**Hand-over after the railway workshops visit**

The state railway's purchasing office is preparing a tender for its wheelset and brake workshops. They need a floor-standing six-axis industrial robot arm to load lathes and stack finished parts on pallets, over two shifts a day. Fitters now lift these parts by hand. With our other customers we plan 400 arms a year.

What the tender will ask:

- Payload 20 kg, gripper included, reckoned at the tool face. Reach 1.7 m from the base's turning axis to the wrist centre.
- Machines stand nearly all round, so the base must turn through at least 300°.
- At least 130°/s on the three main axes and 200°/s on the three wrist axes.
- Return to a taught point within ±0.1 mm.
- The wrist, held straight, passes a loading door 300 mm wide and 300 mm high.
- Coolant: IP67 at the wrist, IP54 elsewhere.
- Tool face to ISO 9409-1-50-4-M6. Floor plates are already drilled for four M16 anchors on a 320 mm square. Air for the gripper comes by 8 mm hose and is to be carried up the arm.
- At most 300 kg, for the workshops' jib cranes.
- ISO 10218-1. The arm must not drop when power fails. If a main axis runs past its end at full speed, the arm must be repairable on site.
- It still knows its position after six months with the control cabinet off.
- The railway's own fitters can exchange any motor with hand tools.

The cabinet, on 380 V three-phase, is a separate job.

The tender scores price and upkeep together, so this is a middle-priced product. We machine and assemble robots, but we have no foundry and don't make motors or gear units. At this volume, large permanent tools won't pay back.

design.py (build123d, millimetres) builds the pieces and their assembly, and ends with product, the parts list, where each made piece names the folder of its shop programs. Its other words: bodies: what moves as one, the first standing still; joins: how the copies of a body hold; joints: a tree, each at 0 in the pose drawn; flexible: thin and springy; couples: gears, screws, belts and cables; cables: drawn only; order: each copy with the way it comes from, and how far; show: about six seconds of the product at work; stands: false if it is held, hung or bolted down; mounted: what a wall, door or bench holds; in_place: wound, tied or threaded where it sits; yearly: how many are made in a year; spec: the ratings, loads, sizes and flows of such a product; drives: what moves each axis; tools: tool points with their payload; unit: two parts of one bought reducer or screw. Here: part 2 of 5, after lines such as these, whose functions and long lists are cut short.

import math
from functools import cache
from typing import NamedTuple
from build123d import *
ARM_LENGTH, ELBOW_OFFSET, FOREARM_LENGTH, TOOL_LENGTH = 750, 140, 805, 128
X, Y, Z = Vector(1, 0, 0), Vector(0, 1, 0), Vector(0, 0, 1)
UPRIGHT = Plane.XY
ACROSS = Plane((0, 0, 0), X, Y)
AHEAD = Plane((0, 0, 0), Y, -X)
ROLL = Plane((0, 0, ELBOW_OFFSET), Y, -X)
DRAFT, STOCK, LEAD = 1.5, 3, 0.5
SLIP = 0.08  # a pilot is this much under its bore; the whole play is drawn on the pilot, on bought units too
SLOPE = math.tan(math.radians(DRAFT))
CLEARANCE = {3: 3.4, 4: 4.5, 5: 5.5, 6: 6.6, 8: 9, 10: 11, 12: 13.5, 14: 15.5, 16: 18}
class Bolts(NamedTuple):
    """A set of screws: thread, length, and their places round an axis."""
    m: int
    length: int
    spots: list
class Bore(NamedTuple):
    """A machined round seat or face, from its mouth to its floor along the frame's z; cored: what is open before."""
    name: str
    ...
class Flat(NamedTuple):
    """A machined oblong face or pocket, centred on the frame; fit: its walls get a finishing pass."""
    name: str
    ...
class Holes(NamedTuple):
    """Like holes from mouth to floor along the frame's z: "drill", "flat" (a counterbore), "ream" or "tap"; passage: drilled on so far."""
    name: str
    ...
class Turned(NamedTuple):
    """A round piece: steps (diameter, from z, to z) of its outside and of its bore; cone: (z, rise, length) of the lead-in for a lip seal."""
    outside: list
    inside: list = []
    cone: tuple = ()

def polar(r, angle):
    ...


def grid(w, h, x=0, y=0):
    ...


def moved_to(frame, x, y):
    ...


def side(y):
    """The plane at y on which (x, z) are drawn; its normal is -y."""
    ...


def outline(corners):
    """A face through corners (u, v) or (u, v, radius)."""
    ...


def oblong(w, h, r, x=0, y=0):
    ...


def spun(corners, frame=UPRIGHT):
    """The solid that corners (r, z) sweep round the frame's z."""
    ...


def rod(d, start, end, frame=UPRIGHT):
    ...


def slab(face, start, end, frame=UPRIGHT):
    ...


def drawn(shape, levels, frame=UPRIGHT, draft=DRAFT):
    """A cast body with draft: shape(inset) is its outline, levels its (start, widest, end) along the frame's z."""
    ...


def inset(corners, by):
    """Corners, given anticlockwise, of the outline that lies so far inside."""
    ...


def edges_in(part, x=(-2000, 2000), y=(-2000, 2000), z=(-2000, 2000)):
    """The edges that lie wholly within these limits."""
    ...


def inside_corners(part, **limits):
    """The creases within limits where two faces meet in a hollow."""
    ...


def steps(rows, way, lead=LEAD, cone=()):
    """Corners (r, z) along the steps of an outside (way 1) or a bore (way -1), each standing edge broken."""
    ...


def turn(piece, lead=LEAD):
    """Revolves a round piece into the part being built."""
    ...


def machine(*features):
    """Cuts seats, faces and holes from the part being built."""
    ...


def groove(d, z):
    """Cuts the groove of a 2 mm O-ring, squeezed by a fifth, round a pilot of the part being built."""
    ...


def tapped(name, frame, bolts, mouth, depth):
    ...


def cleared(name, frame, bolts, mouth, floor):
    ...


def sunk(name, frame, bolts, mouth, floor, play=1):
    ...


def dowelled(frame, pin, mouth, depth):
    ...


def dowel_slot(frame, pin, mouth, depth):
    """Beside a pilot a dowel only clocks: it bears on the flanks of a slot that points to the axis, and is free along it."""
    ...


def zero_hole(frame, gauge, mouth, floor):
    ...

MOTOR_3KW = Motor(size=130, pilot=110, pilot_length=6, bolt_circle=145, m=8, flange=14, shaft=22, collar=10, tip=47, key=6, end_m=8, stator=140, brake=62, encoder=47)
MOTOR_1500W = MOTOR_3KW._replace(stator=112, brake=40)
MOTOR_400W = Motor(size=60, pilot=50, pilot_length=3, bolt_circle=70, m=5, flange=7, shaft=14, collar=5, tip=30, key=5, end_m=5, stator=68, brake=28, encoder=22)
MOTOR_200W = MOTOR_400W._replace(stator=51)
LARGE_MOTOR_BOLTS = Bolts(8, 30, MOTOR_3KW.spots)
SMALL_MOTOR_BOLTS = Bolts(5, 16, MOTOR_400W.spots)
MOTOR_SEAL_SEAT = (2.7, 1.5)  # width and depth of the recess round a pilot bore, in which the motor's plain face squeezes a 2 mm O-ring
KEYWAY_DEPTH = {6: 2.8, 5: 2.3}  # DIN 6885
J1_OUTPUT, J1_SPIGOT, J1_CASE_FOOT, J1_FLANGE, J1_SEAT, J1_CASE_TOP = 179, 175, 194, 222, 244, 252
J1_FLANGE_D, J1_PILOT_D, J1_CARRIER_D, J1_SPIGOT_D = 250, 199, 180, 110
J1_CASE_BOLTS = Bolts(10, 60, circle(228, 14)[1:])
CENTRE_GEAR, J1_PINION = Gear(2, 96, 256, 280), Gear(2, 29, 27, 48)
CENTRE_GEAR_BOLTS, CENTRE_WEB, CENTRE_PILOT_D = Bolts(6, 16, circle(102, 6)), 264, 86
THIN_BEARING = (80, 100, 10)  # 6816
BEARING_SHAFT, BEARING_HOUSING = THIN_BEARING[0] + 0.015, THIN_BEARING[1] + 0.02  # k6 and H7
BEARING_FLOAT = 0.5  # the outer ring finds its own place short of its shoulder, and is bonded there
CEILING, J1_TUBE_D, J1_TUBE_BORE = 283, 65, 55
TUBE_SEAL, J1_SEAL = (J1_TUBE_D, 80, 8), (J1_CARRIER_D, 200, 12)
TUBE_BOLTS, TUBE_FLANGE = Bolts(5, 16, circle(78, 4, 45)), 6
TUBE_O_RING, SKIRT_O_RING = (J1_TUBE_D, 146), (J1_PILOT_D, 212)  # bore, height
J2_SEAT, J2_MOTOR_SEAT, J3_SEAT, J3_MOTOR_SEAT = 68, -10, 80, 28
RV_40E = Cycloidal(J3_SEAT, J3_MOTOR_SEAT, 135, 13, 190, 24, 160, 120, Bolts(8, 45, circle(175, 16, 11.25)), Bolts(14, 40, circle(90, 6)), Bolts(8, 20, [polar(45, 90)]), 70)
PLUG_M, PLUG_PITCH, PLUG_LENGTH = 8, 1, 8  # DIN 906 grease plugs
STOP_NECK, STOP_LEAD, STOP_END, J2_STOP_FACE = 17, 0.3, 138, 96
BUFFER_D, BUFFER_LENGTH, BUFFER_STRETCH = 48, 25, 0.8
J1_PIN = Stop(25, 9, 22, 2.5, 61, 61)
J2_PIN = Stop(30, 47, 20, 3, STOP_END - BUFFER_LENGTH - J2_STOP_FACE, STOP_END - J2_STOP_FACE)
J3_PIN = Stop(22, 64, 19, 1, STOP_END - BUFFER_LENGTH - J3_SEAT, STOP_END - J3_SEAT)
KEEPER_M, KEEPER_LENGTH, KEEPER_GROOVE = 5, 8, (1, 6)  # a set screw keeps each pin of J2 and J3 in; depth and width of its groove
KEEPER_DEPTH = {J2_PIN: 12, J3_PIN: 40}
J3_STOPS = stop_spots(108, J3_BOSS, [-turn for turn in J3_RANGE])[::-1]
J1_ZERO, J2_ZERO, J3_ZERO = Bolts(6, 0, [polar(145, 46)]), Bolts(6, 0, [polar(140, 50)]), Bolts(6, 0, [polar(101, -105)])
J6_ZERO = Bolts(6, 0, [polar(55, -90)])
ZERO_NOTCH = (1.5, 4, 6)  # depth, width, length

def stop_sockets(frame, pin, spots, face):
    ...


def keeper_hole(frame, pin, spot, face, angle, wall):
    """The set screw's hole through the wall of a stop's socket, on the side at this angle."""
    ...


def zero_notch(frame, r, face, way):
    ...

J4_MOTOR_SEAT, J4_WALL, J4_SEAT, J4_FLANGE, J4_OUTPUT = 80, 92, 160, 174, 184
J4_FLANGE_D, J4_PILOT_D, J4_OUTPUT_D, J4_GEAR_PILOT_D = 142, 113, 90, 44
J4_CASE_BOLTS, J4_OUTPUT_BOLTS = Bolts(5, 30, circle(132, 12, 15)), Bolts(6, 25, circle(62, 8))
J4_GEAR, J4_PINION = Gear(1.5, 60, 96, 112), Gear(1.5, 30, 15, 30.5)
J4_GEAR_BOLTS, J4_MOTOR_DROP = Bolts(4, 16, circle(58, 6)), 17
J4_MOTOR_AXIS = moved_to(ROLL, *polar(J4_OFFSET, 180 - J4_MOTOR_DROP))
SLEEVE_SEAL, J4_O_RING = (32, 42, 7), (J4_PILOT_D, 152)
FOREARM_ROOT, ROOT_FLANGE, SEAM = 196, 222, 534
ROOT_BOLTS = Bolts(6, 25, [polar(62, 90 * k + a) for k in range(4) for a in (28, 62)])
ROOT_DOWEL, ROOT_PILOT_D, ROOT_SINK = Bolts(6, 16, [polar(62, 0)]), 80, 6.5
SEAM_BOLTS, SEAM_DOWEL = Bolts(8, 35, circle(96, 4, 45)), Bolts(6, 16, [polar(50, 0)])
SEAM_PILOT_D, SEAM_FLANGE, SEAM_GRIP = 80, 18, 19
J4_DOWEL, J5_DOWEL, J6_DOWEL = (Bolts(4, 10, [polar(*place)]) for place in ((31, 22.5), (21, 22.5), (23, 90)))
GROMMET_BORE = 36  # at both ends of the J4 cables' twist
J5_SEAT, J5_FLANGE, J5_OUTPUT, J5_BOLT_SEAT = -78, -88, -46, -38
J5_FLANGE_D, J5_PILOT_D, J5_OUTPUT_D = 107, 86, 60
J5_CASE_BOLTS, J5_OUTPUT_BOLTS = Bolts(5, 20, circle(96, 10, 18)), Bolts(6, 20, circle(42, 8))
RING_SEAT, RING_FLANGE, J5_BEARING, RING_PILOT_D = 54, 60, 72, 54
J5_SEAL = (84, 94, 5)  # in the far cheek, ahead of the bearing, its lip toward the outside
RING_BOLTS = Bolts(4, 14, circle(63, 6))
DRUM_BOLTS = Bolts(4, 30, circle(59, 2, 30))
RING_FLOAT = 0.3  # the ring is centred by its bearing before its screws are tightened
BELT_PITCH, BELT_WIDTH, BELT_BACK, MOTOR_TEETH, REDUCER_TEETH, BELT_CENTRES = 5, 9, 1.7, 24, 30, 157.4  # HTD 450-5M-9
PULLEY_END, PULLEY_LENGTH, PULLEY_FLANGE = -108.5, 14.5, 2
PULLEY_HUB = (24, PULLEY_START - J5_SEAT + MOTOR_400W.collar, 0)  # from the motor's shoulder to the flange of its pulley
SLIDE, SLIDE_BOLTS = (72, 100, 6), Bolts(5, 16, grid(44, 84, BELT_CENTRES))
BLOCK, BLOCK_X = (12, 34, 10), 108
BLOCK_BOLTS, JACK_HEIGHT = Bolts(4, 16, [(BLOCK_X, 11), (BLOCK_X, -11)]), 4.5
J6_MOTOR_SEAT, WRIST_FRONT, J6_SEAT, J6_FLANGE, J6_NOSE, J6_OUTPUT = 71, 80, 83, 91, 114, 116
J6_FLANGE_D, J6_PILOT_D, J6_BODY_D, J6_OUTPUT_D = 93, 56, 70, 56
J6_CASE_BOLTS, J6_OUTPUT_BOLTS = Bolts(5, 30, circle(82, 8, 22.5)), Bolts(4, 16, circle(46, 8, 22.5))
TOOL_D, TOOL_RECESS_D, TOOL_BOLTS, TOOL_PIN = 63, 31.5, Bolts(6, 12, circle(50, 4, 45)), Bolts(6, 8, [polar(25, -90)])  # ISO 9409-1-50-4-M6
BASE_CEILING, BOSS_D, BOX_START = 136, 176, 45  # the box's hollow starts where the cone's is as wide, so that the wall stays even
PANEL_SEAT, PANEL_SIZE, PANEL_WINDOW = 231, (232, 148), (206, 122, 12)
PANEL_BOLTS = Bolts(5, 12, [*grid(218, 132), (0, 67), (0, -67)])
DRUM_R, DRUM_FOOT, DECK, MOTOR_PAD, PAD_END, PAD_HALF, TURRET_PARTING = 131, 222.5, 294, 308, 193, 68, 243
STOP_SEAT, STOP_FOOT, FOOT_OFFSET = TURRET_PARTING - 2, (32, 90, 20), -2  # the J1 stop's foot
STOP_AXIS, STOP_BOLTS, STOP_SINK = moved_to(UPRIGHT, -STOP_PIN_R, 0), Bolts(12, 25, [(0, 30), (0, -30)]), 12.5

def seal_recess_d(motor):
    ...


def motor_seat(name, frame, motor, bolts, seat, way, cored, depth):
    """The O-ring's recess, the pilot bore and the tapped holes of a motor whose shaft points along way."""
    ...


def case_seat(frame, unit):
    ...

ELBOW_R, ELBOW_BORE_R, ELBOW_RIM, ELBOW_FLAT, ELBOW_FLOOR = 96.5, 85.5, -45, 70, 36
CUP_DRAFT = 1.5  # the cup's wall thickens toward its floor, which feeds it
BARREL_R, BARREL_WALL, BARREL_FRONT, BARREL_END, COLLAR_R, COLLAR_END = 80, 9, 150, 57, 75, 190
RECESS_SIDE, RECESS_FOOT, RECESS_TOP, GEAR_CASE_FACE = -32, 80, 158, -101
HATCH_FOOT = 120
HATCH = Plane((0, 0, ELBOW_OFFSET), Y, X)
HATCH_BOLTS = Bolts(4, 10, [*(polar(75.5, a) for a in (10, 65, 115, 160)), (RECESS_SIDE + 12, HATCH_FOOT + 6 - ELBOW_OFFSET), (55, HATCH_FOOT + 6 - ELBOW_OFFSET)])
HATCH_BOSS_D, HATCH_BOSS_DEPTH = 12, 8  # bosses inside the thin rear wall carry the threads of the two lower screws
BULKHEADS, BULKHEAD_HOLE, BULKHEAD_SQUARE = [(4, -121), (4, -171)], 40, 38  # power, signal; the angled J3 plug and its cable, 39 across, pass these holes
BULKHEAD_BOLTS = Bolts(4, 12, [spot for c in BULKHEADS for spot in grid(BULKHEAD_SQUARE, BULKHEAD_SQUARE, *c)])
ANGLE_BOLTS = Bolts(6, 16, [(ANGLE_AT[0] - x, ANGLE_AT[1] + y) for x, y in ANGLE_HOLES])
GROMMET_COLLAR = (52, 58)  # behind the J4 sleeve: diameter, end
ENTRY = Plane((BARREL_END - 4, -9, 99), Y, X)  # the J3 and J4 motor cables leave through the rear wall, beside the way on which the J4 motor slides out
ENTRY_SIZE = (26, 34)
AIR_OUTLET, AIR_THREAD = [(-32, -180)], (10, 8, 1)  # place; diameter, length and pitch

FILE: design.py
J3_KEEPERS = [keeper_hole(ACROSS, J3_PIN, spot, J3_SEAT, angle, wall=11) for spot, angle in zip(J3_STOPS, (27, 155))]
J3_DRAIN = Holes("grease drain", Plane((0, 50, 0), Y, -Z), [(0, 0)], "tap", PLUG_M, ELBOW_R - 0.5, ELBOW_R - 11, PLUG_PITCH, passage=29)
J4_INLET = Holes("J4 grease inlet", ACROSS, [(-112, -116)], "tap", PLUG_M, J3_SEAT, J3_SEAT - 10, PLUG_PITCH, passage=24)
J4_DRAIN = Holes("J4 grease drain", Plane((-120, J4_MOTOR_AXIS.origin.Y, 0), X, -Z), [(0, 0)], "tap", PLUG_M, -86, -96, PLUG_PITCH)


def ridged(x0, x1, half):
    """A block between two x whose ends lean in from y = 0."""
    lean = half * SLOPE
    return slab(outline([(x0, 0), (x0 + lean, -half), (x1 - lean, -half), (x1, 0), (x1 - lean, half), (x0 + lean, half)]), -300, 300)


def hatch_outline(by):
    with BuildSketch() as s:
        Circle(BARREL_R - by)
        foot, wall, top = HATCH_FOOT - ELBOW_OFFSET + by * 1.3, RECESS_SIDE + by, RECESS_TOP - ELBOW_OFFSET + by
        add(outline([(-100, top), (wall, top), (wall, foot), (100, foot), (100, 100), (-100, 100)]), mode=Mode.INTERSECT)
        fillet(s.vertices().filter_by(lambda v: v.Y < top + 1), 4)
    return s.face()


@cache
def elbow_outside():
    back, lean = J3_SEAT + STOCK, math.tan(math.radians(1.1))
    web = [(-82, -46), (40, -20), (70, 60), (87, 93, 5), (BARREL_END + 1, HATCH_FOOT - 1.5), (36, HATCH_FOOT + 4), (36, 200, 8), (-84, 200, 10), (-98, 128, 12), (-138, 128, 14), (-138, 66), (-122, 27, 300)]
    with BuildPart() as p:
        add(spun([(0, -BARREL_END - 9), (BARREL_R, -BARREL_END - 9), (BARREL_R, BARREL_FRONT - 2, 2), (COLLAR_R, BARREL_FRONT + 1, 2.5), (COLLAR_R, COLLAR_END + 9), (0, COLLAR_END + 9)], ROLL))
        add(ridged(-COLLAR_END - 5, BARREL_END + 5, 2 * BARREL_R), mode=Mode.INTERSECT)
        add(spun([(0, ELBOW_RIM), (ELBOW_R + ELBOW_RIM * lean, ELBOW_RIM, 3), (ELBOW_R, 0), (ELBOW_R - back * lean, back + 0.5), (0, back + 0.5)], ACROSS))
        add(drawn(lambda i: outline(inset(web, i)), (-back, 0, 6), Plane.XZ, 1.1))
        with BuildPart(mode=Mode.PRIVATE) as case:
            add(drawn(lambda i: oblong(68 - 2 * i, 70 - 2 * i, 7 - i, -109, 120), (0, 0, -GEAR_CASE_FACE), Plane.XZ, 1.1))
            fillet(case.faces().sort_by(Axis.Y)[0].edges(), 4)
        add(case.part)
        fillet(inside_corners(p, y=(GEAR_CASE_FACE, -58)), 4)
        fillet(inside_corners(p, x=(-140, -55), y=(ELBOW_RIM - 1, -5), z=(-30, 75)), 5)
        recess = [(STOCK - J4_MOTOR_SEAT + 1, RECESS_FOOT), (150, RECESS_FOOT), (150, RECESS_TOP), (STOCK - J4_MOTOR_SEAT + 1, RECESS_TOP)]
        add(drawn(lambda i: outline(inset(recess, -i)), (-RECESS_SIDE, -RECESS_SIDE, 10 - GEAR_CASE_FACE), Plane.XZ, 1.1), mode=Mode.SUBTRACT)
        fillet(inside_corners(p, x=(-COLLAR_END, 40), y=(20, back - 1), z=(20, 200)), 3)
    return p.part


@cache
def elbow_cup():
    with BuildSketch() as mouth:
        Circle(ELBOW_BORE_R)
        with Locations((0, ELBOW_FLAT)):
            Rectangle(200, 100, align=(Align.CENTER, Align.MIN), mode=Mode.SUBTRACT)
        fillet(mouth.vertices().group_by(Axis.Y)[-1], 20)
    with BuildPart() as p:
        extrude(side(ELBOW_RIM - 10) * mouth.sketch, 10, dir=Y)
        extrude(p.faces().sort_by(Axis.Y)[-1], ELBOW_FLOOR - ELBOW_RIM, taper=CUP_DRAFT)
        fillet(p.faces().sort_by(Axis.Y)[-1].edges(), 3)
        add(slab(oblong(MOTOR_1500W.size, MOTOR_1500W.size, 31), J3_MOTOR_SEAT - STOCK, ELBOW_FLOOR + 1, ACROSS), mode=Mode.SUBTRACT)
        bore, recess = MOTOR_1500W.pilot / 2 - STOCK, RV_40E.pilot / 2 - STOCK
        add(spun([(0, 0), (bore, 0), (bore, J3_MOTOR_SEAT + 10), (recess, J3_SEAT - RV_40E.pilot_length - 4), (recess, J3_SEAT + 15), (0, J3_SEAT + 15)], ACROSS))
    return p.part


@cache
def elbow_room():
    inner, wall = BARREL_R - BARREL_WALL, RECESS_SIDE + BARREL_WALL - 1
    with BuildSketch() as bay:
        Circle(inner)
        top, foot = RECESS_TOP - ELBOW_OFFSET + BARREL_WALL, ELBOW_FLAT + 10 - ELBOW_OFFSET
        add(outline([(-100, top), (wall, top), (wall, foot), (100, foot), (100, 100), (-100, 100)]), mode=Mode.INTERSECT)
        fillet(bay.vertices().filter_by(lambda v: v.Y < top + 1), 6)
    with BuildPart() as p:
        add(slab(bay.face(), -J4_MOTOR_SEAT, BARREL_END - 4, HATCH))
        add(slab(hatch_outline(BARREL_WALL + 0.5), BARREL_END - 10, BARREL_END + 15, HATCH))
        bosses = [rod(GROMMET_COLLAR[0], GROMMET_COLLAR[1], J4_MOTOR_SEAT + 1, ROLL), rod(J3_PIN.spigot + 18, J3_SEAT - J3_PIN.depth - 8, J3_SEAT, moved_to(ACROSS, *J3_STOPS[0])), rod(22, 60, J3_SEAT, moved_to(ACROSS, *AIR_OUTLET[0]))]
        bosses += [rod(HATCH_BOSS_D, BARREL_END - HATCH_BOSS_DEPTH, BARREL_END, moved_to(HATCH, *spot)) for spot in HATCH_BOLTS.spots[-2:]]
        add(bosses, mode=Mode.SUBTRACT)
        hole, gear, pilot = GROMMET_BORE / 2 - STOCK, J4_GEAR.tip / 2 + 6, J4_PILOT_D / 2 - STOCK
        add(spun([(0, GROMMET_COLLAR[1] - 5), (hole, GROMMET_COLLAR[1] - 5), (hole, J4_WALL), (gear, J4_WALL, 3), (pilot, J4_SEAT + STOCK), (J4_FLANGE_D / 2 - 2, J4_SEAT + STOCK), (J4_FLANGE_D / 2 - 2, COLLAR_END + 15), (0, COLLAR_END + 15)], ROLL))
        add(spun([(0, J4_WALL + 1), (J4_PINION.tip / 2 + 4, J4_WALL + 1, 3), (J4_PINION.tip / 2 + 4, 132, 6), (0, 132)], J4_MOTOR_AXIS))
    return p.part


ELBOW_CUTS = [
    Flat("far face", moved_to(ACROSS, -22, -50), 244, 312, J3_SEAT + STOCK + 1, J3_SEAT),
    *case_seat(ACROSS, RV_40E),
    *stop_sockets(ACROSS, J3_PIN, J3_STOPS, J3_SEAT),
    *J3_KEEPERS,
    zero_hole(ACROSS, J3_ZERO, J3_SEAT, J3_SEAT - 12),
    J3_DRAIN,
    J4_INLET,
    J4_DRAIN,
    *[Bore("bulkhead hole", moved_to(ACROSS, *spot), BULKHEAD_HOLE, J3_SEAT, J3_SEAT - 33, 0, LEAD) for spot in BULKHEADS],
    tapped("socket screw", ACROSS, BULKHEAD_BOLTS, J3_SEAT, -13),
    tapped("bracket screw", ACROSS, ANGLE_BOLTS, J3_SEAT, -14),
    Holes("air outlet", ACROSS, AIR_OUTLET, "tap", AIR_THREAD[0], J3_SEAT, J3_SEAT - 9.5, AIR_THREAD[2]),
    Flat("motor pad", ACROSS, MOTOR_1500W.size + 4, MOTOR_1500W.size + 4, J3_MOTOR_SEAT - STOCK - 1, J3_MOTOR_SEAT, 32),
    *motor_seat("J3", ACROSS, MOTOR_1500W, LARGE_MOTOR_BOLTS, J3_MOTOR_SEAT, 1, MOTOR_1500W.pilot - 2 * STOCK, 18),
    Flat("J4 motor face", moved_to(ACROSS, 9.5 - J4_MOTOR_SEAT, -J4_MOTOR_AXIS.origin.Z), 19, MOTOR_400W.size + 20, GEAR_CASE_FACE - 1, RECESS_SIDE - 1, 9.25),
    Bore("collar face", ROLL, 2 * COLLAR_R + 4, COLLAR_END + 6, COLLAR_END, J4_FLANGE_D - 4),
    zero_notch(ROLL, COLLAR_R, COLLAR_END, -1),
    Bore("flange recess", ROLL, J4_FLANGE_D + 1, COLLAR_END, J4_SEAT, J4_PILOT_D - 2 * STOCK - 2, LEAD),
    Bore("reducer pilot", ROLL, J4_PILOT_D, J4_SEAT, J4_SEAT - 24, J4_PILOT_D - 2 * STOCK - 2, LEAD),
    Bore("seal seat", ROLL, SLEEVE_SEAL[1], J4_WALL + 1, J4_WALL - SLEEVE_SEAL[2] - 0.5, GROMMET_BORE - 2 * STOCK),
    Bore("sleeve hole", ROLL, GROMMET_BORE, J4_WALL - SLEEVE_SEAL[2] - 0.5, GROMMET_COLLAR[1] - 1, GROMMET_BORE - 2 * STOCK),
    tapped("reducer bolt", ROLL, J4_CASE_BOLTS, J4_SEAT, -18),
    Flat("hatch face", moved_to(HATCH, 0, HATCH_FOOT - ELBOW_OFFSET + 54), 200, 110, BARREL_END + 6, BARREL_END),
    Flat("cable entry", ENTRY, *ENTRY_SIZE, 35, -1, 5),
    tapped("hatch screw", HATCH, HATCH_BOLTS, BARREL_END, -10),
    *motor_seat("J4", J4_MOTOR_AXIS, MOTOR_400W, SMALL_MOTOR_BOLTS, J4_MOTOR_SEAT, 1, 0, J4_WALL + 2 - J4_MOTOR_SEAT),
]


def make_elbow_housing():
    with BuildPart() as p:
        add(elbow_outside())
        add([elbow_cup(), elbow_room()], mode=Mode.SUBTRACT)
        machine(*ELBOW_CUTS)
    return p.part


# ================================================================ forearm tube: z forward from the elbow
ROOT_R, TUBE_RIB = 73, 14
TUBE_ROWS = [(ROOT_R, ROOT_FLANGE - 4), (65.5, 260), (59, 300), (54, 345), (52.5, 400), (55, 460), (60, SEAM)]  # radius, z
FLUTE_FLOOR, FLUTE_END = 46.5, 362
TUBE_BORE_R, TUBE_NECK_R = 37.5, 37  # the screws of the J4 output go in through the neck


@cache
def forearm_outside():
    back, front = FOREARM_ROOT - 2 * STOCK, SEAM + 4 + 2 * STOCK
    with BuildSketch(Plane.XZ) as profile:
        with BuildLine():
            Spline(*TUBE_ROWS)
            Polyline(TUBE_ROWS[-1], (TUBE_ROWS[-1][0], front), (0, front), (0, back), (ROOT_R, back), TUBE_ROWS[0])
        make_face()
    with BuildPart() as flutes:
        add(spun([(FLUTE_FLOOR, ROOT_FLANGE + 3, 3), (ROOT_R + 5, ROOT_FLANGE - 2), (ROOT_R + 5, FLUTE_END), (56, FLUTE_END), (FLUTE_FLOOR + 1, 300, 200)]))
        rib = outline([(-ROOT_R - 9, -TUBE_RIB / 2 + 1), (0, -TUBE_RIB / 2 - 2), (ROOT_R + 9, -TUBE_RIB / 2 + 1), (ROOT_R + 9, TUBE_RIB / 2 - 1), (0, TUBE_RIB / 2 + 2), (-ROOT_R - 9, TUBE_RIB / 2 - 1)])
        add([slab(Rot(0, 0, a) * rib, FOREARM_ROOT, FLUTE_END + 1) for a in (0, 90)], mode=Mode.SUBTRACT)
    with BuildPart() as p:
        revolve(profile.sketch, Axis.Z)
        add(flutes.part, mode=Mode.SUBTRACT)
        fillet(inside_corners(p), 2)
        add(Rot(0, -90, 0) * ridged(back + 1, front - 1, 2 * ROOT_R), mode=Mode.INTERSECT)
    return p.part


@cache
def forearm_room():
    flange, neck = SEAM - SEAM_FLANGE, TUBE_NECK_R - 2
    return spun([(0, FOREARM_ROOT - 40), (TUBE_BORE_R, FOREARM_ROOT - 40), (TUBE_BORE_R, ROOT_FLANGE + 2), (FLUTE_FLOOR - 6, ROOT_FLANGE + 3.5, 2.5), (FLUTE_FLOOR - 6, 300, 200), (46, 400, 300), (52, flange, 8), (neck, flange), (neck, SEAM + 40), (0, SEAM + 40)])


FOREARM_CUTS = [
    Bore("root face", UPRIGHT, 2 * ROOT_R + 4, FOREARM_ROOT - 2 * STOCK, FOREARM_ROOT, 2 * TUBE_BORE_R),
    Bore("root bore", UPRIGHT, ROOT_PILOT_D, FOREARM_ROOT, ROOT_FLANGE + 4, 2 * TUBE_BORE_R, LEAD),
    tapped("root screw", UPRIGHT, ROOT_BOLTS, FOREARM_ROOT, 19),
    dowelled(UPRIGHT, ROOT_DOWEL, FOREARM_ROOT, 9),
    zero_notch(UPRIGHT, ROOT_R, FOREARM_ROOT, 1),
    Bore("neck bore", UPRIGHT, 2 * TUBE_NECK_R, SEAM + 12, SEAM - SEAM_FLANGE - 1, 2 * TUBE_NECK_R - 4),
    tapped("seam screw", UPRIGHT, SEAM_BOLTS, SEAM, -SEAM_FLANGE),
    dowelled(UPRIGHT, SEAM_DOWEL, SEAM, -8),
]
SEAM_SPIGOT = [(0, SEAM + 4), (SEAM_PILOT_D / 2 - SLIP / 2 - LEAD, SEAM + 4), (SEAM_PILOT_D / 2 - SLIP / 2, SEAM + 4 - LEAD), (SEAM_PILOT_D / 2 - SLIP / 2, SEAM), (TUBE_ROWS[-1][0] - 1, SEAM), (TUBE_ROWS[-1][0] + 1, SEAM - 2)]


def make_forearm_tube():
    with BuildPart() as p:
        add(forearm_outside())
        add(forearm_room(), mode=Mode.SUBTRACT)
        add(spun([*SEAM_SPIGOT, (ROOT_R, SEAM - 2), (ROOT_R, SEAM + 20), (0, SEAM + 20)]), mode=Mode.SUBTRACT)
        machine(*FOREARM_CUTS)
    return p.part


# ================================================================ wrist fork and covers: origin at the wrist centre, x to the rear
CHEEK_R, CHEEK_CROWN, CHEEK_END, FORK_HALF, GAP_HALF, GAP_END = 66, (120, 71), (226, 64.5), 97, 66, 108
FORK_END, NECK_R = FOREARM_LENGTH - SEAM, 60.5
FORK_ROWS = [(FORK_END + 2 * STOCK, NECK_R, NECK_R, 2), (257, NECK_R, NECK_R, 2), (240, 77, 62, 2.7), (222, 92, 63, 4), (196, 95, 65, 6)]  # x, half width, half height, fullness
COVER_BOLTS = Bolts(4, 25, [(-59.5, 0), (75, 56), (75, -56), (205, 52), (205, -52)])
GASKET, COVER_HEIGHT, COVER_WALL, COVER_SINK = 1, 22, 5, 6
COVER_PARTING = COVER_HEIGHT - COVER_WALL + 0.2
BAY_START, NEAR_FLOOR, FAR_FLOOR = 123, J5_SEAT - STOCK, J5_BEARING + THIN_BEARING[2] + STOCK
POCKET_R, POCKET_EDGE = 55, [(52, 58), (66, 47), (84, 47), (98, 60), (185, 57), (215, 27)]
EAR_X, EAR_TOP = 194, 96
SEAM_SEAT = FORK_END - SEAM_GRIP
ACCESS_M, ACCESS_PITCH, ACCESS_LENGTH = 16, 1.5, 10  # plugged holes in the fork's crotch, through which the seam screws are driven
WRIST_CLIP_BOLTS, CASE_BOLTS = Bolts(5, 10, [(112, 17.5), (112, -17.5)]), Bolts(4, 10, [(50, 44), (50, -44)])
EAR_HOLE = Holes("ear hole", ACROSS, [(EAR_X, 8 - EAR_TOP)], "drill", 6, -15, 16)


def cheek_outline(by=0):
    (cx, cz), (ex, ez) = CHEEK_CROWN, CHEEK_END
    lean = math.degrees(math.acos(CHEEK_R / math.hypot(cx, cz)) + math.atan2(cz, cx))
    with BuildSketch() as s:
        with BuildLine():
            nose = CenterArc((0, 0), CHEEK_R - by, lean, 360 - 2 * lean)
            Polyline(nose @ 1, (cx, by - cz), (ex - by, by - ez), (ex + 3 - by, 0), (ex - by, ez - by), (cx, cz - by), nose @ 0)
        make_face()
        fillet(s.vertices().filter_by(lambda v: abs(v.X - cx) < 1), 1200)
        fillet(s.vertices().filter_by(lambda v: v.X > ex - by - 1 and abs(v.Y) > 1), 22 - by)
    return s.face()


def cheek_pocket(by=0):
    """The opening under a cover; it dips round the screws."""
    with BuildSketch() as s:
        with BuildLine():
            nose = CenterArc((0, 0), POCKET_R - by, 93, 174)
            upper = [(x - by * (x > 200), z - by) for x, z in POCKET_EDGE]
            Polyline(nose @ 1, *[(x, -z) for x, z in upper], *upper[::-1], nose @ 0)
        make_face()
        fillet(s.vertices().filter_by(lambda v: v.X > 10), 10)
    return s.face()


def oval(x, half_width, half_height, fullness):
    """A section across x: an ellipse at fullness 2, nearly square at 6."""
    turns = [k * math.pi / 12 for k in range(24)]
    reach = [(abs(math.cos(t)) ** fullness + abs(math.sin(t)) ** fullness) ** (-1 / fullness) for t in turns]
    return Wire([Edge.make_spline([Vector(x, half_width * r * math.cos(t), half_height * r * math.sin(t)) for t, r in zip(turns, reach)], periodic=True, parameters=list(range(25)))])


@cache
def fork_outside():
    half = FORK_HALF + STOCK
    with BuildPart() as p:
        add(slab(cheek_outline(), -half - 5, half + 5, Plane.XZ))
        add(drawn(lambda i: outline(grid(700, 2 * (half + 1 - i))), (-80, 0, 80), draft=1.1), mode=Mode.INTERSECT)
        with BuildPart(mode=Mode.PRIVATE) as neck:
            add(Solid.make_loft([oval(*row) for row in FORK_ROWS[1:]]))
            add(Solid.make_loft([oval(*row) for row in FORK_ROWS[:2]]))
            add(Rot(90, 0, 0) * ridged(0, FORK_END + 5, 2 * NECK_R), mode=Mode.INTERSECT)
        add(neck.part)
        fillet(p.edges(Select.NEW).filter_by(lambda e: e.length > 40), 20)
        add(drawn(lambda i: outline([(-100, -GAP_HALF - i), (GAP_END + 6 * i, -GAP_HALF - i, 36), (GAP_END + 6 * i, GAP_HALF + i, 36), (-100, GAP_HALF + i)]), (-80, 0, 80), draft=1.1), mode=Mode.SUBTRACT)
        add(spun([(0, 56), (20, 56), (17, 79, 4), (0, 79)], moved_to(UPRIGHT, EAR_X + 8, 0)))
        add(drawn(lambda i: oblong(19 - 2 * i, 30 - 2 * i, 8 - i, EAR_X), (60, 60, EAR_TOP), draft=2))
        add(slab(outline([(EAR_X, 57), (250, 57), (228, 70), (EAR_X, 86)]), -9, 9, Plane.XZ) & drawn(lambda i: outline(grid(200, 12 - 2 * i, EAR_X)), (55, 55, 90), draft=3))
    return p.part


@cache
def fork_room():
    with BuildSketch() as bay:
        add(cheek_pocket(0.5))
        add(outline(grid(400, 200, BAY_START + 200)), mode=Mode.INTERSECT)
        fillet(bay.vertices().group_by(Axis.X)[0], 8)
    with BuildPart() as p:
        add([slab(cheek_pocket(), -NEAR_FLOOR, FORK_HALF + 15, Plane.XZ), slab(cheek_pocket(), -FAR_FLOOR, -FORK_HALF - 15, Plane.XZ)])
        fillet(edges_in(p, y=(NEAR_FLOOR, NEAR_FLOOR)), 2)
        add(slab(bay.face(), GAP_HALF, -FAR_FLOOR - 1, Plane.XZ))
        add(slab(oblong(80, 66, 8, 165), GAP_HALF - 1, 1 - NEAR_FLOOR, Plane.XZ))
        add(Solid.make_loft([oval(FORK_END - 20, 46, 46, 2), oval(232, 64, 51, 2.6), oval(206, 62, 44, 2.6)], ruled=True))
        add(rod(GROMMET_BORE - 2 * STOCK, -FORK_END + 25, -FORK_END - 20, AHEAD))
        add([rod(J5_PILOT_D - 2 * STOCK, NEAR_FLOOR - 1, 6 - GAP_HALF, ACROSS), rod(THIN_BEARING[1] - 10 - 2 * STOCK, GAP_HALF - 6, FAR_FLOOR + 1, ACROSS)])
    return p.part

FORK_CUTS = [
    Flat("near face", moved_to(ACROSS, 82, 0), 320, 160, -FORK_HALF - STOCK - 2, -FORK_HALF),
    Bore("reducer seat", ACROSS, J5_FLANGE_D + 1, NEAR_FLOOR - 1, J5_SEAT, J5_PILOT_D - 2 * STOCK),
    Bore("reducer pilot", ACROSS, J5_PILOT_D, J5_SEAT, 1 - GAP_HALF, J5_PILOT_D - 2 * STOCK, LEAD),
    Flat("slide bed", moved_to(ACROSS, 147, 0), 96, 102, NEAR_FLOOR - 1, J5_SEAT),
    Flat("spanner room", moved_to(ACROSS, 95, 0), 36, 40, NEAR_FLOOR - 1, J5_SEAT),
    tapped("reducer bolt", ACROSS, J5_CASE_BOLTS, J5_SEAT, 14),
    tapped("slide screw", ACROSS, SLIDE_BOLTS, J5_SEAT, 14),
    tapped("tension block screw", ACROSS, BLOCK_BOLTS, J5_SEAT, 8),
    tapped("near cover screw", ACROSS, COVER_BOLTS, -FORK_HALF, 10),
    Flat("far face", moved_to(ACROSS, 82, 0), 320, 160, FORK_HALF + STOCK + 2, FORK_HALF),
    Bore("bearing face", ACROSS, THIN_BEARING[1] + 8, FAR_FLOOR + 1, FAR_FLOOR - STOCK, THIN_BEARING[1] - 10 - 2 * STOCK),
    Bore("bearing seat", ACROSS, BEARING_HOUSING, FAR_FLOOR - STOCK, J5_BEARING - BEARING_FLOAT, THIN_BEARING[1] - 10 - 2 * STOCK, LEAD),
    Bore("seal seat", ACROSS, J5_SEAL[1], J5_BEARING - BEARING_FLOAT, GAP_HALF - 1, THIN_BEARING[1] - 10 - 2 * STOCK, LEAD),
    tapped("far cover screw", ACROSS, COVER_BOLTS, FORK_HALF, -10),
    tapped("clip screw", ACROSS, WRIST_CLIP_BOLTS, FAR_FLOOR, -10),
    tapped("coil case screw", ACROSS, CASE_BOLTS, FAR_FLOOR, -10),
    EAR_HOLE,
    Flat("zero notch", moved_to(UPRIGHT, 0, GAP_HALF + 1), ZERO_NOTCH[1], 2 * ZERO_NOTCH[1], CHEEK_R + 1, CHEEK_R - ZERO_NOTCH[2], 1.6),
    Bore("seam face", AHEAD, 2 * NECK_R + 4, -FORK_END - 2 * STOCK, -FORK_END, GROMMET_BORE - 2 * STOCK),
    Bore("seam pilot", AHEAD, SEAM_PILOT_D, -FORK_END, 4.5 - FORK_END, GROMMET_BORE - 2 * STOCK, LEAD),
    Bore("grommet seat", AHEAD, GROMMET_BORE, 4.5 - FORK_END, 21 - FORK_END, GROMMET_BORE - 2 * STOCK),
    cleared("seam screw hole", AHEAD, SEAM_BOLTS, -FORK_END, 2 - SEAM_SEAT),
    sunk("seam screw seat", AHEAD, SEAM_BOLTS, -GAP_END, -SEAM_SEAT),
    Holes("access plug face", AHEAD, SEAM_BOLTS.spots, "flat", ACCESS_M + 1, 2 - GAP_END, ACCESS_LENGTH - BAY_START),
    Holes("access plug", AHEAD, SEAM_BOLTS.spots, "tap", ACCESS_M, ACCESS_LENGTH - BAY_START, -BAY_START - 4, ACCESS_PITCH),
    dowelled(AHEAD, SEAM_DOWEL, -FORK_END, 9),
]


def make_wrist_fork():
    with BuildPart() as p:
        add(fork_outside())
        add(fork_room(), mode=Mode.SUBTRACT)
        machine(*FORK_CUTS)
    return p.part


@cache
def cover_casting():
    with BuildPart() as p:
        add(drawn(cheek_outline, (-2, COVER_PARTING, COVER_HEIGHT), draft=1.2))
        fillet(p.faces().sort_by(Axis.Z)[-1].edges(), 4.5)
        with BuildPart(mode=Mode.SUBTRACT) as pocket:
            add(drawn(lambda i: cheek_pocket(i - 0.5), (-3, -3, COVER_HEIGHT - COVER_WALL), draft=2))
            fillet(pocket.faces().sort_by(Axis.Z)[-1].edges(), 2)
    return p.part


COVER_CUTS = [
    Flat("gasket face", moved_to(UPRIGHT, 82, 0), 320, 160, -3, 0),
    cleared("screw hole", UPRIGHT, COVER_BOLTS, 0, COVER_HEIGHT),
    sunk("screw seat", UPRIGHT, COVER_BOLTS, COVER_HEIGHT + 1, COVER_HEIGHT - COVER_SINK, 0.5),
]


def make_wrist_cover():
    with BuildPart() as p:
        add(cover_casting())
        machine(*COVER_CUTS)
    return p.part


def make_wrist_gasket():
    with BuildPart() as p:
        with BuildSketch():
            add(cheek_outline(0.3))
            add(cheek_pocket(1), mode=Mode.SUBTRACT)
            with Locations(*COVER_BOLTS.spots):
                Circle(CLEARANCE[COVER_BOLTS.m] / 2, mode=Mode.SUBTRACT)
        extrude(amount=GASKET)
    return p.part


# ================================================================ wrist body
WRIST_R, WRIST_BACK, WRIST_WALL, WRIST_BEVEL, RING_BOSS_R = 64, 64, 8, 5, 45
J6_WINDOW, PLUG_WAY = 63, (18, 46)  # width and outer end, along y, of the milled way for the J6 motor's plugs


@cache
def wrist_outside():
    with BuildPart() as p:
        add(spun([(0, -WRIST_BACK - 2), (WRIST_R, 2 - WRIST_BACK, 30), (WRIST_R, WRIST_FRONT - WRIST_BEVEL), (WRIST_R - WRIST_BEVEL, WRIST_FRONT + 9), (0, WRIST_FRONT + 9)], AHEAD))
        add(spun([(0, 0), (RING_BOSS_R, 0), (RING_BOSS_R, RING_SEAT + STOCK), (0, RING_SEAT + 2 * STOCK + 2)], ACROSS))
        add(Rot(90, 0, 0) * ridged(-WRIST_FRONT - 5, 150, 2 * WRIST_R), mode=Mode.INTERSECT)
    return p.part


@cache
def wrist_room():
    with BuildPart() as p:
        add(spun([(0, WRIST_WALL - WRIST_BACK), (WRIST_R - WRIST_WALL, WRIST_WALL + 2 - WRIST_BACK, 24), (WRIST_R - WRIST_WALL, J6_MOTOR_SEAT - 15, 6), (0, J6_MOTOR_SEAT - 15)], AHEAD))
        add(slab(outline(grid(200, 200)), J5_BOLT_SEAT + STOCK, PLUG_WAY[1] + 1, ACROSS), mode=Mode.INTERSECT)
        add(slab(oblong(J6_WINDOW, J6_WINDOW, 8), J6_MOTOR_SEAT - 20, WRIST_FRONT + 20, AHEAD))
        add(slab(oblong(30, PLUG_WAY[0] - 2 * STOCK, 3, PLUG_WAY[1] - STOCK - 15), J6_MOTOR_SEAT - 22, WRIST_FRONT + 20, AHEAD))
        add(rod(RING_PILOT_D - 2 * STOCK, RING_SEAT - WRIST_WALL - 5, WRIST_R + 15, ACROSS))
    return p.part


WRIST_CUTS = [
    Bore("front face", AHEAD, 2 * WRIST_R + 4, WRIST_FRONT + 6, WRIST_FRONT, 56),
    Bore("adapter seat", AHEAD, J6_FLANGE_D, WRIST_FRONT, J6_MOTOR_SEAT, 56, LEAD),
    Flat("plug way", moved_to(AHEAD, PLUG_WAY[1] - 10, 0), 20, PLUG_WAY[0], J6_MOTOR_SEAT, J6_MOTOR_SEAT - 17, 3),
    tapped("reducer bolt", AHEAD, J6_CASE_BOLTS, J6_MOTOR_SEAT, -17),
    zero_hole(AHEAD, J6_ZERO, WRIST_FRONT, WRIST_FRONT - 8),
    Bore("reducer recess", ACROSS, J5_PILOT_D + 4, -WRIST_R - 1, J5_OUTPUT - 2),
    Bore("output pilot", ACROSS, J5_OUTPUT_D, J5_OUTPUT - 2, J5_OUTPUT, 0, LEAD),
    cleared("output bolt hole", ACROSS, J5_OUTPUT_BOLTS, J5_OUTPUT, J5_BOLT_SEAT + STOCK + 1),
    dowel_slot(ACROSS, J5_DOWEL, J5_OUTPUT, 5.5),
    Bore("ring face", ACROSS, 2 * RING_BOSS_R + 2, WRIST_R + 1, RING_SEAT, RING_PILOT_D - 2 * STOCK),
    Bore("ring pilot", ACROSS, RING_PILOT_D, RING_SEAT, RING_SEAT - WRIST_WALL - 1, RING_PILOT_D - 2 * STOCK, LEAD),
    tapped("ring screw", ACROSS, RING_BOLTS, RING_SEAT, -WRIST_WALL - 2),
    zero_notch(Plane((0, 0, 0), Z, Y), RING_BOSS_R, RING_SEAT, -1),
    sunk("output bolt seat", ACROSS, J5_OUTPUT_BOLTS, J5_BOLT_SEAT + STOCK + 1, J5_BOLT_SEAT),
]


def make_wrist_body():
    with BuildPart() as p:
        add(wrist_outside())
        add(wrist_room(), mode=Mode.SUBTRACT)
        machine(*WRIST_CUTS)
    return p.part


# ================================================================ turned pieces, each along its joint's axis
SKIRT_R, SKIRT_FOOT = 126, 160
SEAL_TOP = J1_OUTPUT + J1_SEAL[2]
SKIRT = Turned([(2 * SKIRT_R, SKIRT_FOOT, J1_FLANGE)], [(J1_SEAL[1] + 4, SKIRT_FOOT, J1_OUTPUT), (J1_SEAL[1], J1_OUTPUT, SEAL_TOP), (J1_SEAL[1] - 8, SEAL_TOP, J1_CASE_FOOT - 0.5), (J1_PILOT_D, J1_CASE_FOOT - 0.5, J1_FLANGE)])
SKIRT_SEAT = J1_SEAT + 18 - J1_CASE_BOLTS.length
SKIRT_HOLES = [sunk("bolt seat", UPRIGHT, J1_CASE_BOLTS, SKIRT_FOOT, SKIRT_SEAT), cleared("bolt hole", UPRIGHT, J1_CASE_BOLTS, SKIRT_SEAT, J1_FLANGE + 1)]


def make_skirt():
    with BuildPart() as p:
        turn(SKIRT, 1)
        machine(*SKIRT_HOLES)
    return p.part


CABLE_TUBE = Turned([(88, BASE_CEILING - TUBE_FLANGE, BASE_CEILING), (J1_TUBE_D - SLIP, BASE_CEILING, DECK - 1)], [(J1_TUBE_BORE + 2, BASE_CEILING - TUBE_FLANGE, DECK - 1)], (DECK - 1, 2, 5))
CABLE_TUBE_HOLES = [cleared("screw hole", UPRIGHT, TUBE_BOLTS, BASE_CEILING - TUBE_FLANGE, BASE_CEILING + 1)]


def make_cable_tube():
    with BuildPart() as p:
        turn(CABLE_TUBE, 1)
        groove(*TUBE_O_RING)
        machine(*CABLE_TUBE_HOLES)
    return p.part


def spigot_profile(pin):
    """Corners (r, z) of a stop from the foot of its spigot up to the socket's mouth."""
    r = (pin.spigot - SLIP) / 2
    return [(r - LEAD, -pin.depth), (r, LEAD - pin.depth), (r, 0)]


def shank_profile(pin):
    """Corners (r, z) of a stop from its tip down to the rounded root of its waist."""
    rows = [(pin.waist, 0, pin.shoulder)] + [(STOP_NECK, pin.shoulder, pin.length)] * (pin.length > pin.shoulder)
    return [*steps(rows, 1, STOP_LEAD)[:1:-1], (pin.waist / 2, 0, pin.root)]


def make_stop(pin):
    (*foot, (r, _)), (depth, width) = spigot_profile(pin), KEEPER_GROOVE
    with BuildPart() as p:
        revolve(Plane.XZ * outline([(0, pin.length), *shank_profile(pin), (r - STOP_LEAD, 0), (r, -STOP_LEAD), *foot[::-1], (0, -pin.depth)]), Axis.Z)
        fillet(inside_corners(p), 0.4)
        add(spun(grid(2 * depth, width, pin.spigot / 2, -KEEPER_DEPTH[pin])), mode=Mode.SUBTRACT)
    return p.part


STOP_HOLES = [cleared("screw hole", UPRIGHT, STOP_BOLTS, 0, -STOP_FOOT[2] - 1), sunk("screw seat", UPRIGHT, STOP_BOLTS, 0, -STOP_SINK)]


def make_j1_stop():
    width, length, height = STOP_FOOT
    with BuildPart() as p:
        with BuildSketch():
            with Locations((FOOT_OFFSET, 0)):
                Rectangle(width, length)
        extrude(amount=-height)
        add(spun([(0, -J1_PIN.depth), *spigot_profile(J1_PIN), (0, 0)], UPRIGHT.offset(-height)))
        fillet(inside_corners(p), 0.4)
        r = width / 2 + FOOT_OFFSET - STOP_LEAD
        add(spun([(0, J1_PIN.length), *shank_profile(J1_PIN), (r, 0), (r, -1), (0, -1)]))
        machine(*STOP_HOLES)
    return p.part


def make_large_stop():
    return make_stop(J2_PIN)


def make_small_stop():
    return make_stop(J3_PIN)


ARM_BUFFER, J1_BUFFER = (BUFFER_D, STOP_NECK - BUFFER_STRETCH, BUFFER_LENGTH), (28, J1_PIN.waist - BUFFER_STRETCH, J1_PIN.length - J1_PIN.root)


def make_buffer(d, bore, length):
    """Urethane of 95 Shore A, stretched over a stop."""
    with BuildPart() as p:
        with BuildSketch():
            Circle(d / 2)
            Circle(bore / 2, mode=Mode.SUBTRACT)
        extrude(amount=length)
    return p.part


def make_arm_buffer():
    return make_buffer(*ARM_BUFFER)


def make_j1_buffer():
    return make_buffer(*J1_BUFFER)


BACKLASH, GEAR_CORNER = 0.08, 1.2


def gear_outline(gear):
    """Involute teeth, 20 degrees, with a tooth on +x."""
    m, z = gear.module, gear.teeth
    base, root, tip = m * z / 2 * math.cos(math.radians(20)), m * (z / 2 - 1.25), gear.tip / 2

    def half(r):
        a = math.acos(base / max(r, base))
        return math.degrees((math.pi / 2 - BACKLASH / m) / z + math.tan(math.radians(20)) - math.radians(20) - math.tan(a) + a)
    radii = [max(base, root + 0.3 * m) + (tip - max(base, root + 0.3 * m)) * k / 4 for k in range(5)]
    edges, pitch, foot = [], 360 / z, half(radii[0]) + math.degrees(0.2 * m / root)
    for at in (k * pitch for k in range(z)):
        up, down = ([Vector(*polar(r, at + way * half(r))) for r in radii] for way in (-1, 1))
        edges += [Edge.make_line(polar(root, at - foot), up[0]), Edge.make_spline(up), Edge.make_three_point_arc(up[-1], polar(tip, at), down[-1]), Edge.make_spline(down[::-1]),
                  Edge.make_line(down[0], polar(root, at + foot)), Edge.make_three_point_arc(polar(root, at + foot), polar(root, at + pitch / 2), polar(root, at + pitch - foot))]
    return Face(Wire(edges))


def cut_teeth(gear):
    add(rod(gear.tip + 2, gear.start, gear.end) - slab(gear_outline(gear), gear.start, gear.end), mode=Mode.SUBTRACT)


def keyway_top(motor):
    return motor.shaft / 2 + KEYWAY_DEPTH[motor.key]


def cut_keyway(motor, start, end):
    add(slab(outline(grid(keyway_top(motor), motor.key + 0.02, keyway_top(motor) / 2)), start, end), mode=Mode.SUBTRACT)


CENTRE_GEAR_BLANK = Turned([(CENTRE_GEAR.tip, CENTRE_GEAR.start, CENTRE_GEAR.end)], [(CENTRE_PILOT_D, CENTRE_GEAR.start, CENTRE_WEB), (170, CENTRE_WEB, CENTRE_GEAR.end)])
CENTRE_GEAR_HOLES = [cleared("screw hole", UPRIGHT, CENTRE_GEAR_BOLTS, CENTRE_WEB, CENTRE_GEAR.start - 1)]


def make_centre_gear():
    with BuildPart() as p:
        turn(CENTRE_GEAR_BLANK)
        fillet(inside_corners(p), GEAR_CORNER)
        cut_teeth(CENTRE_GEAR)
        machine(*CENTRE_GEAR_HOLES)
    return p.part


def pinion_blank(gear, motor, hub):
    return Turned([(hub, motor.collar, gear.start), (gear.tip, gear.start, gear.end)], [(motor.shaft, motor.collar, gear.end)])


J1_PINION_BLANK, J4_PINION_BLANK = pinion_blank(J1_PINION, MOTOR_3KW, 40), pinion_blank(J4_PINION, MOTOR_400W, 26)


def make_j1_pinion():
    with BuildPart() as p:
        turn(J1_PINION_BLANK)
        fillet(inside_corners(p), GEAR_CORNER)
        cut_teeth(J1_PINION)
        cut_keyway(MOTOR_3KW, 0, J1_PINION.end)
    return p.part


def make_j4_pinion():
    with BuildPart() as p:
        turn(J4_PINION_BLANK)
        fillet(inside_corners(p), GEAR_CORNER)
        cut_teeth(J4_PINION)
        cut_keyway(MOTOR_400W, 0, J4_PINION.end)
    return p.part


J4_GEAR_SEAT = J4_GEAR.end - 9
J4_GEAR_BLANK = Turned([(J4_GEAR.tip, J4_GEAR.start, J4_GEAR.end)], [(70, J4_GEAR.start, J4_GEAR_SEAT), (J4_GEAR_PILOT_D, J4_GEAR_SEAT, J4_GEAR.end)])
J4_GEAR_HOLES = [cleared("screw hole", UPRIGHT, J4_GEAR_BOLTS, J4_GEAR_SEAT, J4_GEAR.end + 1)]


def make_j4_gear():
    with BuildPart() as p:
        turn(J4_GEAR_BLANK)
        fillet(inside_corners(p), GEAR_CORNER)
        cut_teeth(J4_GEAR)
        machine(*J4_GEAR_HOLES)
    return p.part


SLEEVE_FLANGE, PLATE_BACK, PLATE_NOSE = (44, 3), J4_OUTPUT - 2, FOREARM_ROOT + 4
# The roll plate seats on the reducer alone. An O-ring round the sleeve's step seals the gear room and presses the flange against the plate, which so turns the sleeve.
SLEEVE_STEP_D, SLEEVE_PLAY, SLEEVE_GLAND = 39, 0.2, 1.5  # the step, its gap to the reducer, and the height left for the 2 mm O-ring
SLEEVE_STEP, SLEEVE_RIM = J4_OUTPUT + SLEEVE_PLAY, J4_OUTPUT + SLEEVE_GLAND
SLEEVE = Turned([(SLEEVE_SEAL[0], J4_MOTOR_SEAT - 2, SLEEVE_STEP), (SLEEVE_STEP_D, SLEEVE_STEP, SLEEVE_RIM), (SLEEVE_FLANGE[0], SLEEVE_RIM, J4_OUTPUT + SLEEVE_FLANGE[1])],
                [(26, J4_MOTOR_SEAT - 2, J4_OUTPUT + SLEEVE_FLANGE[1])], (J4_MOTOR_SEAT - 2, 1.5, 4))


def make_cable_sleeve():
    with BuildPart() as p:
        turn(SLEEVE)
    return p.part


ROLL_PLATE = Turned([(J4_FLANGE_D - 2, PLATE_BACK, FOREARM_ROOT), (ROOT_PILOT_D - SLIP, FOREARM_ROOT, PLATE_NOSE)],
                    [(J4_OUTPUT_D, PLATE_BACK, J4_OUTPUT), (SLEEVE_FLANGE[0] + 0.2, J4_OUTPUT, J4_OUTPUT + SLEEVE_FLANGE[1]), (32, J4_OUTPUT + SLEEVE_FLANGE[1], PLATE_NOSE)])
ROLL_PLATE_HOLES = [cleared("output screw hole", UPRIGHT, J4_OUTPUT_BOLTS, PLATE_NOSE, J4_OUTPUT - 1), cleared("root screw hole", UPRIGHT, ROOT_BOLTS, FOREARM_ROOT, PLATE_BACK - 1), dowelled(UPRIGHT, ROOT_DOWEL, FOREARM_ROOT, -8),
                    sunk("root screw seat", UPRIGHT, ROOT_BOLTS, PLATE_BACK, PLATE_BACK + ROOT_SINK), dowel_slot(UPRIGHT, J4_DOWEL, J4_OUTPUT, 5.5)]


def make_roll_plate():
    with BuildPart() as p:
        turn(ROLL_PLATE)
        machine(*ROLL_PLATE_HOLES)
    return p.part


CIRCLIP = (76.5, 2.5, 2.65)  # DIN 471, 80: groove, thickness, groove width
CIRCLIP_SEAT, RING_END = J5_BEARING + THIN_BEARING[2], J5_BEARING + THIN_BEARING[2] + 7
SUPPORT_RING = Turned([(RING_PILOT_D - RING_FLOAT, RING_SEAT - 4, RING_SEAT), (J5_SEAL[0], RING_SEAT, J5_BEARING), (BEARING_SHAFT, J5_BEARING, RING_END)], [(46, RING_SEAT - 4, RING_FLANGE), (72, RING_FLANGE, RING_END)], (RING_SEAT, 1.5, 4))
SUPPORT_RING_HOLES = [cleared("screw hole", UPRIGHT, RING_BOLTS, RING_FLANGE, RING_SEAT - 1), tapped("drum screw", UPRIGHT, DRUM_BOLTS, RING_FLANGE, RING_SEAT - RING_FLANGE - 1.5)]


def make_support_ring():
    with BuildPart() as p:
        turn(SUPPORT_RING)
        add(spun(grid(4, CIRCLIP[2], CIRCLIP[0] / 2 + 2, CIRCLIP_SEAT + CIRCLIP[2] / 2)), mode=Mode.SUBTRACT)
        machine(*SUPPORT_RING_HOLES)
    return p.part


ADAPTER_O_RING, J6_SEAL_FLOOR, ADAPTER_LEAD = (J6_FLANGE_D, J6_MOTOR_SEAT + 4.5), J6_MOTOR_SEAT + MOTOR_SEAL_SEAT[1], 0.3
ADAPTER = Turned([(J6_FLANGE_D - SLIP, J6_MOTOR_SEAT, J6_SEAT)], [(seal_recess_d(MOTOR_200W), J6_MOTOR_SEAT, J6_SEAL_FLOOR), (MOTOR_200W.pilot, J6_SEAL_FLOOR, J6_SEAT - 6), (J6_PILOT_D, J6_SEAT - 6, J6_SEAT)])
ADAPTER_HOLES = [cleared("reducer bolt hole", UPRIGHT, J6_CASE_BOLTS, J6_MOTOR_SEAT, J6_SEAT + 1), tapped("motor screw", UPRIGHT, SMALL_MOTOR_BOLTS, J6_MOTOR_SEAT, J6_SEAT - J6_MOTOR_SEAT + 2)]


def make_j6_adapter():
    with BuildPart() as p:
        turn(ADAPTER, ADAPTER_LEAD)
        groove(*ADAPTER_O_RING)
        machine(*ADAPTER_HOLES)
    return p.part


TOOL_SPIGOT_D, TOOL_SINK = 26, 4.5
TOOL_FLANGE = Turned([(TOOL_SPIGOT_D - SLIP, J6_OUTPUT - 3, J6_OUTPUT), (66, J6_OUTPUT, TOOL_LENGTH - 6), (TOOL_D - 0.02, TOOL_LENGTH - 6, TOOL_LENGTH)], [])
TOOL_RECESS = Bore("tool pilot", UPRIGHT, TOOL_RECESS_D, TOOL_LENGTH, TOOL_LENGTH - 6, 0, LEAD)
TOOL_HOLES = [sunk("screw seat", UPRIGHT, J6_OUTPUT_BOLTS, TOOL_LENGTH, TOOL_LENGTH - TOOL_SINK, 0.5), cleared("screw hole", UPRIGHT, J6_OUTPUT_BOLTS, TOOL_LENGTH - TOOL_SINK, J6_OUTPUT - 1),
              tapped("tool screw", UPRIGHT, TOOL_BOLTS, TOOL_LENGTH, J6_OUTPUT - TOOL_LENGTH - 2), dowelled(UPRIGHT, TOOL_PIN, TOOL_LENGTH, -TOOL_PIN.length)]
TOOL_DOWEL_HOLE = dowelled(UPRIGHT, J6_DOWEL, J6_OUTPUT, 5.5)


def make_tool_flange():
    with BuildPart() as p:
        turn(TOOL_FLANGE)
        machine(TOOL_RECESS, *TOOL_HOLES, TOOL_DOWEL_HOLE)
    return p.part


GROOVE_R, GROOVE_DEPTH, GROOVE_FLANK, GROOVE_TIP = 1.6, 2.2, 6, 0.5  # the HTD 5M groove: floor radius, depth, flank angle, tip radius
SET_SCREW, SET_SCREW_LENGTH = 3, 6  # in the floor of a groove, over the key


def pulley_d(teeth):
    return teeth * BELT_PITCH / math.pi - 1.14


def pulley_blank(teeth):
    rows = [PULLEY_HUB] * (teeth == MOTOR_TEETH) + [(round(pulley_d(teeth)) + 6, 0, PULLEY_FLANGE), (pulley_d(teeth), PULLEY_FLANGE, PULLEY_LENGTH)]
    return Turned(rows, [(MOTOR_400W.shaft, rows[0][1], PULLEY_LENGTH)])


def groove_line(teeth, by=0):
    """One groove, on +x, from rim to rim; by: so far off the metal."""
    rim, flank = pulley_d(teeth) / 2, Vector(*polar(1, GROOVE_FLANK))
    middle, wall = Vector(rim - GROOVE_DEPTH + GROOVE_R, 0), Z.cross(flank)
    foot = middle + wall * (GROOVE_R + GROOVE_TIP)
    tip = foot + flank * (math.sqrt(foot.dot(flank) ** 2 - foot.length ** 2 + (rim - GROOVE_TIP) ** 2) - foot.dot(flank))
    out, r = tip.normalized(), GROOVE_TIP + by
    half = [tip + out * r, tip + (out - wall).normalized() * r, tip - wall * r, middle + wall * (GROOVE_R - by)]
    a, b = half, [Vector(v.X, -v.Y) for v in half[::-1]]
    return [Edge.make_three_point_arc(*a[:3]), Edge.make_line(*a[2:]), Edge.make_three_point_arc(a[3], middle - X * (GROOVE_R - by), b[0]), Edge.make_line(*b[:2]), Edge.make_three_point_arc(*b[1:])]


def pulley_screw(teeth):
    return Holes("set screw", Plane((0, 0, 8), Y, X), [(0, 0)], "tap", SET_SCREW, pulley_d(teeth) / 2 - 1, MOTOR_400W.shaft / 2 + 1)


def make_pulley(teeth):
    with BuildPart() as p:
        turn(pulley_blank(teeth), 0.3)
        line = groove_line(teeth)
        a, b = line[0] @ 0, line[-1] @ 1
        gap = Face(Wire([*line, *Wire.make_polygon([b, b * 1.1, a * 1.1, a], close=False).edges()]))
        with BuildSketch(Plane.XY.offset(PULLEY_FLANGE)):
            with PolarLocations(0, teeth):
                add(gap)
        extrude(amount=PULLEY_LENGTH, mode=Mode.SUBTRACT)
        cut_keyway(MOTOR_400W, *pulley_blank(teeth).inside[0][1:])
        machine(pulley_screw(teeth))
    return p.part


def make_motor_pulley():
    return make_pulley(MOTOR_TEETH)


def make_reducer_pulley():
    return make_pulley(REDUCER_TEETH)


SLIDE_TRAVEL = 4
SLIDE_SLOTS = [(x - BELT_CENTRES, y) for x, y in SLIDE_BOLTS.spots]
SLIDE_CUTS = [Bore("motor pilot", UPRIGHT, MOTOR_400W.pilot, 0, SLIDE[2] + 1, MOTOR_400W.pilot - 1, 0.3), tapped("motor screw", UPRIGHT, SMALL_MOTOR_BOLTS, 0, SLIDE[2] + 2)]


def slide_outline():
    with BuildSketch() as s:
        RectangleRounded(*SLIDE[:2], 12)
        with Locations(*SLIDE_SLOTS):
            SlotCenterToCenter(SLIDE_TRAVEL, CLEARANCE[SLIDE_BOLTS.m] + 0.5, mode=Mode.SUBTRACT)
    return s.face()


def make_motor_slide():
    with BuildPart() as p:
        extrude(slide_outline(), SLIDE[2], dir=Z)
        machine(*SLIDE_CUTS)
    return p.part


BLOCK_HOLES = [Holes("screw hole", UPRIGHT, [(0, y) for _, y in BLOCK_BOLTS.spots], "drill", CLEARANCE[BLOCK_BOLTS.m], BLOCK[2], -1),
               Holes("jacking screw", Plane((0, 0, JACK_HEIGHT), Y, X), [(0, 0)], "tap", 4, BLOCK[0] / 2, -BLOCK[0] / 2 - 2)]


def make_tension_block():
    with BuildPart() as p:
        Box(*BLOCK, align=(Align.CENTER, Align.CENTER, Align.MIN))
        machine(*BLOCK_HOLES)
    return p.part


SHEET, PLATE_SHEET = 3, 4


def pierced(face, *sets):
    """A flat outline less round holes, given as (diameter, spots)."""
    with BuildSketch() as s:
        add(face)
        for d, spots in sets:
            with Locations(*spots):
                Circle(d / 2, mode=Mode.SUBTRACT)
    return s.face()


def make_elbow_cover():
    with BuildPart() as p:
        extrude(pierced(hatch_outline(0), (CLEARANCE[HATCH_BOLTS.m], HATCH_BOLTS.spots)), SHEET, dir=Z)
    return p.part


def make_elbow_gasket():
    with BuildPart() as p:
        extrude(pierced(hatch_outline(0), (HATCH_BOLTS.m + 0.2, HATCH_BOLTS.spots)), GASKET, dir=Z)
        extrude(hatch_outline(BARREL_WALL + 0.5), GASKET, dir=Z, mode=Mode.SUBTRACT)
    return p.part


HAN_AT, HAN_CUTOUT, HAN_HOLES = [(-82, 0), (-22, 0)], (35, 86), (32, 103)  # size 16B bulkhead housings, spaced for their levers
HAN_BOLTS = Bolts(4, 8, [spot for c in HAN_AT for spot in grid(*HAN_HOLES, *c)])
LID_AT, LID_SIZE, LID_WINDOW = (68, 0), (74, 118), (58, 96)
LID_BOLTS = Bolts(4, 8, grid(60, 106, *LID_AT))
AIR_AT, AIR_D, EARTH_AT, EARTH_M = (19, 3), 16, (19, -42), 6


def connector_plate_outline():
    with BuildSketch() as s:
        add(pierced(oblong(*PANEL_SIZE, 10), (CLEARANCE[PANEL_BOLTS.m], PANEL_BOLTS.spots), (AIR_D + 0.4, [AIR_AT]), (CLEARANCE[EARTH_M], [EARTH_AT])))
        with Locations(*HAN_AT):
            RectangleRounded(*HAN_CUTOUT, 2, mode=Mode.SUBTRACT)
        with Locations(LID_AT):
            RectangleRounded(*LID_WINDOW, 4, mode=Mode.SUBTRACT)
    return s.face()


def make_connector_plate():
    with BuildPart() as p:
        extrude(connector_plate_outline(), PLATE_SHEET, dir=Z)
        machine(*PLATE_HOLES)
    return p.part


PLATE_HOLES = [tapped("connector screw", UPRIGHT, HAN_BOLTS, PLATE_SHEET, -PLATE_SHEET - 2), tapped("lid screw", UPRIGHT, LID_BOLTS, PLATE_SHEET, -PLATE_SHEET - 2)]


def make_panel_gasket():
    with BuildPart() as p:
        with BuildSketch():
            add(pierced(oblong(*PANEL_SIZE, 10), (CLEARANCE[PANEL_BOLTS.m], PANEL_BOLTS.spots)))
            RectangleRounded(*PANEL_WINDOW, mode=Mode.SUBTRACT)
        extrude(amount=GASKET)
    return p.part


LID_SHEET, STANDOFF = 2, (3, 8, 4.2)  # thread, length, shank
BOARD_SIZE, BOARD_THICKNESS, BOARD_AT = (52, 58), 1.6, (0, 16)
BOARD_HOLES, CELL_AT, CELL = grid(44, 50), (0, -37), (14.5, 50.5)  # an AA cell, IEC size 14505
BOARD_INLET, BOARD_OUTLET, JST_PITCH = (0, 22), (0, -14), 2
BOARD_POSTS = [(x + BOARD_AT[0], y + BOARD_AT[1]) for x, y in BOARD_HOLES]
